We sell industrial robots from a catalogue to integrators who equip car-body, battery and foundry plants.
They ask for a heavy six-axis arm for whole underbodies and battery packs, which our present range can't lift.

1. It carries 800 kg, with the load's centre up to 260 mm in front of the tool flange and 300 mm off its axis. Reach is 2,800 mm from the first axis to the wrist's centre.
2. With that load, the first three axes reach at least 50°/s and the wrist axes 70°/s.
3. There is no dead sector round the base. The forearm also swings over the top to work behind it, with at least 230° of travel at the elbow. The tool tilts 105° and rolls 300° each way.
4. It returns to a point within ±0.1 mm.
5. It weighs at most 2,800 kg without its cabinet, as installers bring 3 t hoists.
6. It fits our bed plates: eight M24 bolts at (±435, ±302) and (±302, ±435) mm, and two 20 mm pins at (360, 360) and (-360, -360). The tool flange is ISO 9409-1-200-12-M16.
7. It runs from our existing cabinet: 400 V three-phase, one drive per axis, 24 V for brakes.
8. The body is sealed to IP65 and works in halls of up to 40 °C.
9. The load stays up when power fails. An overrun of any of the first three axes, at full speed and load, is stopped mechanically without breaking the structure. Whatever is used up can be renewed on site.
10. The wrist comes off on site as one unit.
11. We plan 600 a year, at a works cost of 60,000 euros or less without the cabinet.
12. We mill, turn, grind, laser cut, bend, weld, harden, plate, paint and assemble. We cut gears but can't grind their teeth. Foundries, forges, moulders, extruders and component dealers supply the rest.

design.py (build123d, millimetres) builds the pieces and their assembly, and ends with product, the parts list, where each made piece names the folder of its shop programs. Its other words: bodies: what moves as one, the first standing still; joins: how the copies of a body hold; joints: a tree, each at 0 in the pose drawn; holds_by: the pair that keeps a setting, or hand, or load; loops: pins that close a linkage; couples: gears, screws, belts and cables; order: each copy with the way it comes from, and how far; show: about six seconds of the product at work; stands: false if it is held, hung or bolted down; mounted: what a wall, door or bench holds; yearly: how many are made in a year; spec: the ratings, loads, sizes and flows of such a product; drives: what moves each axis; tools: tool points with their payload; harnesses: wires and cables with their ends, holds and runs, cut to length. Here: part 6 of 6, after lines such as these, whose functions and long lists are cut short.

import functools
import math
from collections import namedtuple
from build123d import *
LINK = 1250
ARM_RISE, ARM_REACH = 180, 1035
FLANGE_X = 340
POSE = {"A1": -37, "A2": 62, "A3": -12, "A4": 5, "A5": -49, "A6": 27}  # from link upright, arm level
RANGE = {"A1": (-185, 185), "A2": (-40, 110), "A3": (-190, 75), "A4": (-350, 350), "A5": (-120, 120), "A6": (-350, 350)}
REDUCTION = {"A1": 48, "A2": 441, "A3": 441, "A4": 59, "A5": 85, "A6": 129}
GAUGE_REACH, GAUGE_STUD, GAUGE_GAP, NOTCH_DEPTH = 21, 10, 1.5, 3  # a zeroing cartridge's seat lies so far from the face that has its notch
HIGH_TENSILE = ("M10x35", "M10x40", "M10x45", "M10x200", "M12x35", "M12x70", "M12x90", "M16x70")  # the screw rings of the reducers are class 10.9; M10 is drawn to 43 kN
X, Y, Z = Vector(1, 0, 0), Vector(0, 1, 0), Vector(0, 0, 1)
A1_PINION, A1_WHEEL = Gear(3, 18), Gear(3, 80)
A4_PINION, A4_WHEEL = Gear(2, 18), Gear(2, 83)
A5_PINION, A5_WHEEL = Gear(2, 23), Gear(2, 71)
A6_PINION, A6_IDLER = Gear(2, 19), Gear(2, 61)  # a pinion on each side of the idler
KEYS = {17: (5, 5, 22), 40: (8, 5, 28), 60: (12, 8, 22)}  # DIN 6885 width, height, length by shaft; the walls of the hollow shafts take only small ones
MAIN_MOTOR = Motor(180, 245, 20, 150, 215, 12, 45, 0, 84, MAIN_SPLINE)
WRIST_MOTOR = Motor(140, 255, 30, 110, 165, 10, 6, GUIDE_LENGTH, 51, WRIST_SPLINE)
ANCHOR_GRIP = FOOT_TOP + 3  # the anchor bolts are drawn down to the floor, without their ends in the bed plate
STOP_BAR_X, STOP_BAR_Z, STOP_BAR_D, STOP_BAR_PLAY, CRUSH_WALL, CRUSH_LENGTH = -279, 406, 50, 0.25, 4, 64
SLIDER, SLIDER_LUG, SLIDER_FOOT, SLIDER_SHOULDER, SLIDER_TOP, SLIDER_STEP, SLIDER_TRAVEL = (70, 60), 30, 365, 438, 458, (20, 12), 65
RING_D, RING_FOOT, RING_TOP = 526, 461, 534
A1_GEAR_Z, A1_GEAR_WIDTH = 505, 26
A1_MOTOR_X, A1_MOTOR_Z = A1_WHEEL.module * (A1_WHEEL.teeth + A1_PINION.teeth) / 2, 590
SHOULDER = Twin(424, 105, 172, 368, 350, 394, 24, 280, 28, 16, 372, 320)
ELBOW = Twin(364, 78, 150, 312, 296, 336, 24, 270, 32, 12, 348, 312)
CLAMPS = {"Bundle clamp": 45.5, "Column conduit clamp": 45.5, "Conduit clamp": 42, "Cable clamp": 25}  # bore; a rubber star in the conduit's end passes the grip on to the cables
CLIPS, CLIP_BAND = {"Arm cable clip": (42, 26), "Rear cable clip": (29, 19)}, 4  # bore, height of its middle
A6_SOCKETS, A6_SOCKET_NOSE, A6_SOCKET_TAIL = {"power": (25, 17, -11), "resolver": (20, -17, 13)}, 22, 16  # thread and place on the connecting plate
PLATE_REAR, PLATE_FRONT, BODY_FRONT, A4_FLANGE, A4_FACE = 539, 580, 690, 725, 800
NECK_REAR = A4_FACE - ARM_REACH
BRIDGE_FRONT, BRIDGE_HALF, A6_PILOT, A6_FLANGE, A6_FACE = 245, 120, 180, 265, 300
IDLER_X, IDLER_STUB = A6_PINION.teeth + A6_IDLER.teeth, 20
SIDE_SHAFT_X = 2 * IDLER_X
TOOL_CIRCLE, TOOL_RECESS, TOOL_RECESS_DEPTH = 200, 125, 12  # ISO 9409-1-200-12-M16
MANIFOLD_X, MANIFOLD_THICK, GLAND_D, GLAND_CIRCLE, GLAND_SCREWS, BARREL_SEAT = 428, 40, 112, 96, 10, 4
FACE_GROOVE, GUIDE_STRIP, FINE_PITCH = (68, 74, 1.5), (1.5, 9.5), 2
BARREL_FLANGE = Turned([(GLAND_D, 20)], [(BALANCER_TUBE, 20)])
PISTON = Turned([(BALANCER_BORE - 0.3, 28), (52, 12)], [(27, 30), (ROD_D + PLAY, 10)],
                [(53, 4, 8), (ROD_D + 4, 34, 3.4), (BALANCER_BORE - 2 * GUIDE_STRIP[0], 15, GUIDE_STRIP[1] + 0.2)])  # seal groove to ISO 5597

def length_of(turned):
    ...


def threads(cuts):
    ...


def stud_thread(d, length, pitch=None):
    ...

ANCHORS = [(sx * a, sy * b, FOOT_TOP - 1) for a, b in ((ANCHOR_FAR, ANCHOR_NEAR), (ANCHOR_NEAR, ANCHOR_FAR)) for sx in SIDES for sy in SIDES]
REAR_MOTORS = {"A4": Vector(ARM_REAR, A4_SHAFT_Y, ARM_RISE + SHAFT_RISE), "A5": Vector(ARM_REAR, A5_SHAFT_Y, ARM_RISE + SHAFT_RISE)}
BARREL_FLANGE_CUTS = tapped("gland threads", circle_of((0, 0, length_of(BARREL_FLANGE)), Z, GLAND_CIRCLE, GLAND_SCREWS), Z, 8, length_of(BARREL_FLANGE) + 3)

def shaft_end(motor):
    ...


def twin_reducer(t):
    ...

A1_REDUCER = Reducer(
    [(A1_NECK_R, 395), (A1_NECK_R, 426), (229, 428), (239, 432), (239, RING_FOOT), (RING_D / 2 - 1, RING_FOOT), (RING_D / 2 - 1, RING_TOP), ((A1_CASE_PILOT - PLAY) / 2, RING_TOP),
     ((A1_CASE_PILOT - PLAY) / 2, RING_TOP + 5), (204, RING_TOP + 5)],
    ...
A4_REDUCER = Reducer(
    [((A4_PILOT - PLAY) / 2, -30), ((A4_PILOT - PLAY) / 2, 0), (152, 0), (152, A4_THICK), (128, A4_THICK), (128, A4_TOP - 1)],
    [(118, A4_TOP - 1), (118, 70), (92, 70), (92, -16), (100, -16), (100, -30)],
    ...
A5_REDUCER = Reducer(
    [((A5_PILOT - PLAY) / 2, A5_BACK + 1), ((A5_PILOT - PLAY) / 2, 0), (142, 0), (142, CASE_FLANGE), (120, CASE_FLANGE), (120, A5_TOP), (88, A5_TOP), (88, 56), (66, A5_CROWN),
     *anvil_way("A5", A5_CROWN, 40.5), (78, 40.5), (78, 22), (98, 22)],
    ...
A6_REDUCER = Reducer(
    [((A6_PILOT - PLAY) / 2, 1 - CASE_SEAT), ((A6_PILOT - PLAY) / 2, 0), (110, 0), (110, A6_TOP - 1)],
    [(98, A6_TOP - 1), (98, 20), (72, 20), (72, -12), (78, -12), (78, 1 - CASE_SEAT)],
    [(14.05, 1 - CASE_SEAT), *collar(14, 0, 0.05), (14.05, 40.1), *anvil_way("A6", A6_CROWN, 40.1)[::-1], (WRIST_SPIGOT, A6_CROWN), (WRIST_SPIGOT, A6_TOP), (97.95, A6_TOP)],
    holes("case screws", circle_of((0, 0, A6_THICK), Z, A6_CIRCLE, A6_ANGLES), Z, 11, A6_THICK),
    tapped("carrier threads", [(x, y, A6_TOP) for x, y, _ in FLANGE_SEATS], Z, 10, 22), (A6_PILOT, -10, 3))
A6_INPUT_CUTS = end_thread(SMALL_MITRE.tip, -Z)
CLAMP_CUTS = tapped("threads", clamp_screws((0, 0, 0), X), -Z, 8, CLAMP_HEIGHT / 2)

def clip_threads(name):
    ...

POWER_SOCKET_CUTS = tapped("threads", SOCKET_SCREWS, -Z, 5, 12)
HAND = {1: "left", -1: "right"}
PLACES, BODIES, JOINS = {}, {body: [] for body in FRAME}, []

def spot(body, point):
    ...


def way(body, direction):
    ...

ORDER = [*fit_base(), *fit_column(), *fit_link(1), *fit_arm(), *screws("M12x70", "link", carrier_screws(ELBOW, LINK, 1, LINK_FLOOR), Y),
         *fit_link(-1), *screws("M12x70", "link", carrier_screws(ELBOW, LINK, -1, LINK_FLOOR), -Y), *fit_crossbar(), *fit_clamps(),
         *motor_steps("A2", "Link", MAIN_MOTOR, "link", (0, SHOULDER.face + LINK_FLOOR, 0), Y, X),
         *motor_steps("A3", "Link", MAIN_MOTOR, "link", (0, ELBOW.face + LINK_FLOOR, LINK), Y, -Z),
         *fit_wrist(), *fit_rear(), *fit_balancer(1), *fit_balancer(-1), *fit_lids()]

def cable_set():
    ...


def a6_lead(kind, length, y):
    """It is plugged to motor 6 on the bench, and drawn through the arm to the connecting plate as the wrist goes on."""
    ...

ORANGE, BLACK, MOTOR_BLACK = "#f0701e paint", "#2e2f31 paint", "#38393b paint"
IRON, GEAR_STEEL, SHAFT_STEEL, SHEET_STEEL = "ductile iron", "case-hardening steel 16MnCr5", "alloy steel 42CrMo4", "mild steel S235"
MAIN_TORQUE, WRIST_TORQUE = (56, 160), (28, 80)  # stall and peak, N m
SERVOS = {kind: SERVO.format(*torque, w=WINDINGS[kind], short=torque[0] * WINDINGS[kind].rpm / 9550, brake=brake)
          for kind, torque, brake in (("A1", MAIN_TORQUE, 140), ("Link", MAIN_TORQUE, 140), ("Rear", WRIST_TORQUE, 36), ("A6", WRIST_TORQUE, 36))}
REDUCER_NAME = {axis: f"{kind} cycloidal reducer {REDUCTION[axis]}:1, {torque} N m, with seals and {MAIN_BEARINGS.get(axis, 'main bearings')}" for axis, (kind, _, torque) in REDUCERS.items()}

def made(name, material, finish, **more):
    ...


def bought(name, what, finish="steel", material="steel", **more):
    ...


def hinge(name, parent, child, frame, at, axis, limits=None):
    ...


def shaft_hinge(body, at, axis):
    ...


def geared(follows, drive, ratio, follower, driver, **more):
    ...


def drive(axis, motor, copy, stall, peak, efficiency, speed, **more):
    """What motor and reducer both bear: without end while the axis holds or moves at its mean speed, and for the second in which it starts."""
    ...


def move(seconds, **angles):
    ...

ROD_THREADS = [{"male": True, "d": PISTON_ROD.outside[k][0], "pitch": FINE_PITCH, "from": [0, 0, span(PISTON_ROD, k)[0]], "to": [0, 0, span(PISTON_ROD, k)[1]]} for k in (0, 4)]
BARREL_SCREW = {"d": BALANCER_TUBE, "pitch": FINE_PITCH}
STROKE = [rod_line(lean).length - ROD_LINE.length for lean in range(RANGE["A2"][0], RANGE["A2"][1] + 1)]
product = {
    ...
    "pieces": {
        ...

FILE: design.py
        **made("Barrel flange", SHAFT_STEEL, MOTOR_BLACK, threads=[BARREL_SCREW | {"male": False, "from": [0, 0, 0], "to": [0, 0, length_of(BARREL_FLANGE)]}, *threads(BARREL_FLANGE_CUTS)]),
        **made("Manifold", "cast steel", MOTOR_BLACK),
        **made("Rod eye", IRON, "zinc steel"),
        **made("Piston", SHAFT_STEEL, "steel", threads=[{"male": False, "d": PISTON.inside[0][0], "pitch": FINE_PITCH, "from": [0, 0, 0], "to": [0, 0, PISTON.inside[0][1]]}]),
        **made("Piston rod", SHAFT_STEEL, "chrome", threads=ROD_THREADS),
        **made("Rod gland", "steel C45", "blackened steel"),
        **made("Rear pin", SHAFT_STEEL, "blackened steel"),
        **made("Lever pin", SHAFT_STEEL, "blackened steel"),
        **made("Pin cap", "aluminium 6061-T6", "aluminium"),
        **made("Thrust ring", "steel C45", "blackened steel"),
        **made("Retaining plate", SHEET_STEEL, "zinc steel"),
        **{f"{kind} motor{part}": {"bought": SERVOS[kind], "finish": finish, "material": "steel", "grams": grams * share, "threads": threads(shaft_end(motor)) if part else []}
           for kind, motor, grams in (("A1", MAIN_MOTOR, 42000), ("Link", MAIN_MOTOR, 42000), ("Rear", WRIST_MOTOR, 23000), ("A6", WRIST_MOTOR, 23000))
           for part, finish, share in (("", MOTOR_BLACK, 0.7), (" rotor", "steel", 0.3))},
        **{f"{axis} reducer {part}": {"bought": REDUCER_NAME[axis], "finish": paint if part == "case" else "steel", "material": "steel", "grams": 1000 * kg, "threads": threads(cuts)}
           for axis, reducer, paint, masses in (("A1", A1_REDUCER, ORANGE, (56, 98)), ("A2", twin_reducer(SHOULDER), "steel", (36, 70)), ("A3", twin_reducer(ELBOW), "steel", (20, 44)),
                                                ("A4", A4_REDUCER, ORANGE, (21, 27)), ("A5", A5_REDUCER, ORANGE, (14, 22)), ("A6", A6_REDUCER, ORANGE, (9, 12)))
           for part, cuts, kg in zip(("case", "carrier"), (reducer.case_cuts, reducer.carrier_cuts), masses)},
        **bought("A1 reducer centre gear", REDUCER_NAME["A1"], grams=11000),
        **bought("A2 reducer input gear", REDUCER_NAME["A2"], grams=1400),
        **bought("A3 reducer input gear", REDUCER_NAME["A3"], grams=1400),
        **bought("A4 reducer input shaft", REDUCER_NAME["A4"], grams=1600),
        **bought("A5 reducer input shaft", REDUCER_NAME["A5"], grams=1700),
        **bought("A6 reducer input shaft", REDUCER_NAME["A6"], grams=450, threads=threads(A6_INPUT_CUTS)),
        **bought("Large mitre gear", "hardened and ground mitre bevel gear, module 3, 26 teeth, bored to order: 40 K6, keyway 8 JS9"),
        **bought("Small mitre gear", "hardened and ground mitre bevel gear, module 2, 24 teeth, bored to order: 17 K6, keyway 5 JS9"),
        **{f"Key {w}x{h}x{length}": {"bought": f"parallel key DIN 6885 A {w}x{h}x{length}", "finish": "steel", "material": "steel"} for w, h, length in KEYS.values()},
        **{f"Bearing {size} {ring} ring": {"bought": f"{kind} {size}", "finish": "steel", "material": "steel"} for ring in ("inner", "outer") for kind, size in (
            ("C3 ball bearing", "6003"), ("C3 needle roller and two-way ball bearing", "NKIB 5903"), ("angular contact ball bearing", "7203"),
            ("open C3 ball bearing", "6004"), ("open C3 ball bearing", "61908"), ("cylindrical roller bearing", "N 1912"), ("sealed roller bearing", "SL04 5010"))},
        **bought("Needle bearing", "needle roller bearing NK 25/16, without inner ring"),
        **bought("Shim ring 17", "shim ring DIN 988 17x24x1"),
        **bought("Shim ring 20", "shim ring DIN 988 20x28x1.5, a pack of 0.3 to 2.7 picked at assembly"),
        **bought("Shim ring 40", "shim ring DIN 988 40x50x1"),
        **bought("Shaft washer", "large washer DIN 440 6.6x22x2"),
        **{name: {"bought": "ISO4762 " + name.split()[1] + " 10.9" * (name.split()[1] in HIGH_TENSILE), "finish": "blackened steel"} for name in PLACES if name.startswith("Screw")},
        **{name: {"bought": "ORING " + name.split()[1], "material": "rubber NBR"} for name in PLACES if name.startswith("O-ring")},
        **bought("Anchor bolt", "hexagon anchor bolt M24x65, class 8.8, drawn down to the floor only", grams=340, threads=stud_thread(24, ANCHOR_GRIP, 3)),
        "Anchor washer": {"bought": "ISO7089 M24"},
        "Counterweight bolt": {"bought": "ISO4017 M20x90"},
        "Counterweight washer": {"bought": "ISO7089 M20"},
        "Earth stud": {"bought": "ISO4017 M8x30"},
        "Earth nut": {"bought": "ISO4032 M8"},
        "Earth washer": {"bought": "ISO7089 M8"},
        "Dowel pin": {"bought": "ISO2338 8x20"},
        **bought("A5 dowel", "hardened dowel pin ISO 8734 16 m6 x 28"),
        **bought("Stop pin", "hardened dowel pin with pulling thread and vent flat, ISO 8735 12 m6 x 90"),
        **bought("Circlip", "circlip DIN 471 20x1.2", "blackened steel", "spring steel"),
        **bought("Large circlip", "circlip DIN 471 40x1.75", "blackened steel", "spring steel"),
        **bought("Snap ring", "snap ring circlip for bores SB 30x1.5", "blackened steel", "spring steel"),
        **bought("Cable gland", "screened cable gland M12x1.5 for 7 mm cable", "nickel", "brass", threads=stud_thread(12, 8, 1.5)),
        **bought("Wave spring", "multi-turn wave spring 20.5x27, 8 free, 90 N at 4", material="spring steel", flexible=True),
        **bought("A1 shaft seal", "radial shaft seal 100x120x12", "black rubber", "rubber NBR"),
        **bought("V-ring", "V-ring seal VA 100", "black rubber", "rubber NBR"),
        **bought("Pinion seal", "radial shaft seal 20x35x7", "black rubber", "rubber FKM"),
        **bought("Cheek seal", "radial shaft seal 60x75x8", "black rubber", "rubber NBR"),
        **bought("Piston seal", "polyurethane U-cup piston seal 63x53x7.3 with back-up ring, 500 bar", "black rubber", "TPU"),
        **bought("Rod seal", "polyurethane U-cup rod seal 36x44x5.5 with back-up ring, 500 bar", "black rubber", "TPU"),
        **bought("Rod wiper", "polyurethane rod wiper 36x44x4.6", "black rubber", "TPU"),
        **bought("Piston guide ring", "slit guide ring of bronze-filled PTFE 63x60x9.5", "brown plastic", "PTFE", flexible=True),
        **bought("Rod guide ring", "slit guide ring of bronze-filled PTFE 36x39x9.5", "brown plastic", "PTFE", flexible=True),
        **bought("A5 end cap", "gearbox end cap seal 62x10", "black rubber", "rubber NBR"),
        **bought("A6 end cap", "gearbox end cap seal 32x7", "black rubber", "rubber NBR"),
        **bought("Neck end cap", "gearbox end cap seal 100x12", ORANGE, "rubber NBR"),
        **bought("Magnetic oil plug", "magnetic taper plug DIN 906 M18x1.5, coated with thread sealant", threads=stud_thread(18, 9, 1.5)),
        **bought("Gauge cartridge", "zeroing gauge cartridge M8 with cap and sprung pin, 6 of travel", threads=stud_thread(8, GAUGE_STUD)),
        **bought("A1 buffer", "polyurethane ring buffer 64x50x8", "black rubber", "TPU"),
        **bought("A2 buffer", "polyurethane push-on buffer 50x26 with steel insert, for tubes of 30", "#e4e2dc plastic", "TPU"),
        **bought("Crush tube buffer", "polyurethane push-on buffer 40x16 with steel insert, for tubes of 30", "#f0701e plastic", "TPU"),
        **bought("Link buffer", "polyurethane stop buffer 40x26 with M8 stud", "#f0701e plastic", "TPU", threads=stud_thread(8, 12)),
        **bought("Accumulator", "diaphragm accumulator 0.75 l, 450 bar, nitrogen, sealed stud ISO 9974 M18x1.5", MOTOR_BLACK, grams=2800, threads=stud_thread(18, 12, 1.5)),
        **bought("Filling valve", "hydraulic test and filling coupling M12x1.5 with sealing ring, 450 bar", threads=stud_thread(12, 10, 1.5)),
        **bought("Rupture disc", "rupture disc plug M12x1.5 with sealing ring, 450 bar", threads=stud_thread(12, 10, 1.5)),
        **bought("Breather", "breather filter M12x1.5", threads=stud_thread(12, 10, 1.5)),
        **bought("Bellows", "rod bellows 36/60 with worm clamp", "black rubber", "rubber NBR"),
        **{name + half: {"bought": f"split {name.lower()} {d}, ribbed, for M8 screws", "finish": "black plastic", "material": "PA6",
                         "threads": [] if half or name == "Column conduit clamp" else threads(CLAMP_CUTS)} for name, d in CLAMPS.items() for half in ("", " cap")},
        **{name + half: {"bought": f"split and lined {name.lower()} {d} with M8 stud", "finish": "zinc steel", "material": "steel",
                         "threads": [] if half else stud_thread(8, 10) + threads(clip_threads(name))} for name, (d, _) in CLIPS.items() for half in ("", " cap")},

        **bought("A6 power socket", "M23 panel socket, 6 contacts, M25x1.5, mounted from behind", "nickel", "brass", grams=90, threads=stud_thread(25, -A6_SOCKET_NOSE, 1.5)),
        **bought("A6 resolver socket", "M17 panel socket, 8 contacts, M20x1.5, mounted from behind", "nickel", "brass", grams=55, threads=stud_thread(20, -A6_SOCKET_NOSE, 1.5)),
        **bought("Power socket nut", "lock nut M25x1.5", "nickel", "brass", threads=[{"male": False, "d": 25, "pitch": 1.5, "from": [0, 0, 0], "to": [0, 0, 4]}]),
        **bought("Motor power socket", "heavy-duty bulkhead connector 32B with eight modules and earth: 4 x 2 contacts 70 A 1000 V, 3 x 4 contacts 40 A 830 V, 12 contacts 10 A for the brakes",
                 "aluminium", "aluminium", grams=780, threads=threads(POWER_SOCKET_CUTS)),
        **bought("Socket hood", "rear hood 32B with flange seal and multiple cable gland M63, IP65", "aluminium", "aluminium", grams=450),
        **bought("Data socket", "M17 panel socket, 8 contacts, M20x1.5", "nickel", "brass", threads=stud_thread(20, 12, 1.5)),
        **bought("Data socket nut", "lock nut M20x1.5", "nickel", "brass", threads=[{"male": False, "d": 20, "pitch": 1.5, "from": [0, 0, 0], "to": [0, 0, 4]}]),
    },
    "bodies": BODIES,
    "joins": JOINS,
    "joints": [
        hinge("A1", "base", "column", "base", (0, 0, RING_FOOT), Z, RANGE["A1"]),
        hinge("A2", "column", "link", "link", (0, 0, 0), Y, RANGE["A2"]),
        hinge("A3", "link", "arm", "arm", (0, 0, 0), Y, RANGE["A3"]),
        hinge("A4", "arm", "neck", "neck", (NECK_REAR, 0, 0), X, RANGE["A4"]),
        hinge("A5", "neck", "tilt", "neck", (0, 0, 0), Y, RANGE["A5"]),
        hinge("A6", "tilt", "flange", "tilt", (A6_FACE, 0, 0), X, RANGE["A6"]),
        {"name": "A1 stop", "type": "slide", "on": "base", "moves": "A1 stop", "at": [STOP_BAR_X, 0, STOP_BAR_Z], "axis": [0, 1, 0], "range": [-SLIDER_TRAVEL, SLIDER_TRAVEL],
         "holds_by": "load"},  # it lies loose until the dog pushes it toward a buffer, so that axis 1 passes 180 degrees either way
        shaft_hinge("A1 centre gear", (0, 0, A1_GEAR_Z), Z),
        shaft_hinge("A1 rotor", (A1_MOTOR_X, 0, A1_GEAR_Z), Z),
        shaft_hinge("A2 rotor", (0, 0, 0), Y),
        shaft_hinge("A3 rotor", (0, 0, LINK), Y),
        shaft_hinge("A4 input", (BODY_FRONT, 0, ARM_RISE), X),
        shaft_hinge("A5 rotor with A4", REAR_MOTORS["A5"], X),
        *(shaft_hinge(axis + " rotor", at, X) for axis, at in REAR_MOTORS.items()),
        shaft_hinge("A5 input", (0, 0, 0), Y),
        shaft_hinge("A5 hollow shaft", (0, 0, 0), X),
        shaft_hinge("A6 input", (SIDE_SHAFT_X, 0, 0), X),
        shaft_hinge("A6 side shaft", (SIDE_SHAFT_X, 0, 0), Y),
        shaft_hinge("A6 idler", (IDLER_X, 0, 0), Y),
        shaft_hinge("A6 cross shaft", (0, 0, 0), Y),
        shaft_hinge("A6 rotor with A5", (0, 0, 0), X),
        shaft_hinge("A6 rotor", (0, 0, 0), X),
        *(hinge(hand + " cylinder", "column", hand + " cylinder", hand + " cylinder", (0, 0, 0), Y) | {"range": [-1, 24]} for hand in HAND.values()),
        *({"name": hand + " rod", "type": "slide", "on": hand + " cylinder", "moves": hand + " rod", "at": spot(hand + " cylinder", (MANIFOLD_X, 0, 0)),
           "axis": way(hand + " rod", X), "range": [math.floor(min(STROKE)), math.ceil(max(STROKE))]} for hand in HAND.values()),
    ],
    "loops": [{"between": [hand + " rod", "link"], "at": spot(hand + " rod", (0, 0, 0)), "axis": way("link", Y)} for hand in HAND.values()],
    "couples": [
        geared("A1 centre gear", "A1", REDUCTION["A1"], "A1 reducer centre gear-1", "A1 reducer carrier-1", unit=True),
        geared("A1 rotor", "A1 centre gear", -A1_WHEEL.teeth / A1_PINION.teeth, "A1 pinion-1", "A1 reducer centre gear-1"),
        geared("A2 rotor", "A2", REDUCTION["A2"], "A2 reducer input gear-1", "A2 reducer carrier-1", unit=True),
        geared("A3 rotor", "A3", REDUCTION["A3"], "A3 reducer input gear-1", "A3 reducer case-1", unit=True),
        geared("A4 input", "A4", REDUCTION["A4"], "A4 reducer input shaft-1", "A4 reducer carrier-1", unit=True),
        geared("A4 rotor", "A4 input", -A4_WHEEL.teeth / A4_PINION.teeth, "A4 pinion shaft-1", "A4 gear-1"),
        geared("A5 input", "A5", REDUCTION["A5"], "A5 reducer input shaft-1", "A5 reducer case-1", unit=True),
        geared("A5 hollow shaft", "A5 input", 1, "Large mitre gear-1", "Large mitre gear-2"),
        geared("A5 rotor", "A5 hollow shaft", -A5_WHEEL.teeth / A5_PINION.teeth, "A5 pinion shaft-1", "A5 gear-1"),
        geared("A5 rotor with A4", "A4", -A5_WHEEL.teeth / A5_PINION.teeth, "A5 pinion shaft-1", "A5 gear-1"),
        geared("A6 input", "A6", REDUCTION["A6"], "A6 reducer input shaft-1", "A6 reducer carrier-1", unit=True),
        geared("A6 side shaft", "A6 input", 1, "Small mitre gear-4", "Small mitre gear-2"),
        geared("A6 idler", "A6 side shaft", -A6_PINION.teeth / A6_IDLER.teeth, "Idler gear-1", "A6 pinion shaft-2"),
        geared("A6 cross shaft", "A6 idler", -A6_IDLER.teeth / A6_PINION.teeth, "A6 pinion shaft-1", "Idler gear-1"),
        geared("A6 rotor with A5", "A5", -1, "Small mitre gear-1", "Small mitre gear-3"),
        geared("A6 rotor", "A6 cross shaft", -1, "Small mitre gear-1", "Small mitre gear-3"),
    ],
    # 800 kg, 260 before the flange and 300 off its axis, asks at worst 36.9 kN m of A2, 15 of A3, 5.45 of A4 and A5, and 2.35 of A6.
    # The balancers leave A2 18.4 of that. They are filled to 158 bar at 20 C with the link upright (2.17 l of gas each).
    # A fast full stroke (0.65 l) takes real nitrogen to 314 bar, or 350 at 45 C: 70 and 78 % of what bursts their discs.
    "drives": [
        drive("A1", "A1", 1, *MAIN_TORQUE, 0.85, 84),
        drive("A2", "Link", 1, *MAIN_TORQUE, 0.85, 60),
        drive("A3", "Link", 2, *MAIN_TORQUE, 0.85, 60),
        drive("A4", "Rear", 1, *WRIST_TORQUE, 0.8, 90),
        drive("A5", "Rear", 2, *WRIST_TORQUE, 0.8, 80, **{"with": "A4"}),
        drive("A6", "A6", 1, *WRIST_TORQUE, 0.8, 130, **{"with": "A5"}),  # this motor turns with A4 as well
    ],
    "tools": [{"on": "Tool flange-1", "at": spot("flange", (FLANGE_X, 0, 0)), "payload_kg": 800}],
    # Supplies, all from the cabinet: six drives of 3 x 400 V (at stall torque 27 A for A1, 41 A each for A2 and A3, 21 A each for A4 and A5, 16 A for A6; 2.9 times that for a second), 24 V for the brakes (1.5 A and 0.9 A each), 24 V 0.4 A for the converter.
    # Each motor has one screened cable from the power socket (phases, earth, brake) and one to the converter's J1 to J6 (resolver, winding temperature).
    # Those of motor 6 end at the connecting plate; from there two leads of its own run through the arm, so that the wrist comes off by itself.
    # The data cable joins the converter's J7 to the data socket. The stop button and the contactors that cut drives and brakes are in the cabinet.
    "harnesses": [cable_set(), a6_lead("power", 590, 30), a6_lead("resolver", 602, -10)],
    "order": ORDER,
    "show": [
        move(1.2, A1=-37, A2=40, A3=10, A4=0, A5=40, A6=20),
        move(1.3, A1=0, A2=-25, A3=20, A4=0, A5=95, A6=60),
        move(1.6, A1=75, A2=10, A3=-40, A4=110, A5=40, A6=-60),
        move(1.4, A1=60, A2=55, A3=-5, A4=0, A5=40, A6=90),
        move(1.5, **POSE),
    ],
    "stands": False,
    "mounted": ["Base-1", *(f"Anchor bolt-{n + 1}" for n in range(len(ANCHORS)))],
    "spec": {"grams": 2400000, "volts": 400, "ip": 65, "loads": [{"in": "Cylinder barrel-1", "bar": 450}], "mates": [["Tool flange-1", f"PCD {TOOL_CIRCLE}"]]},
}
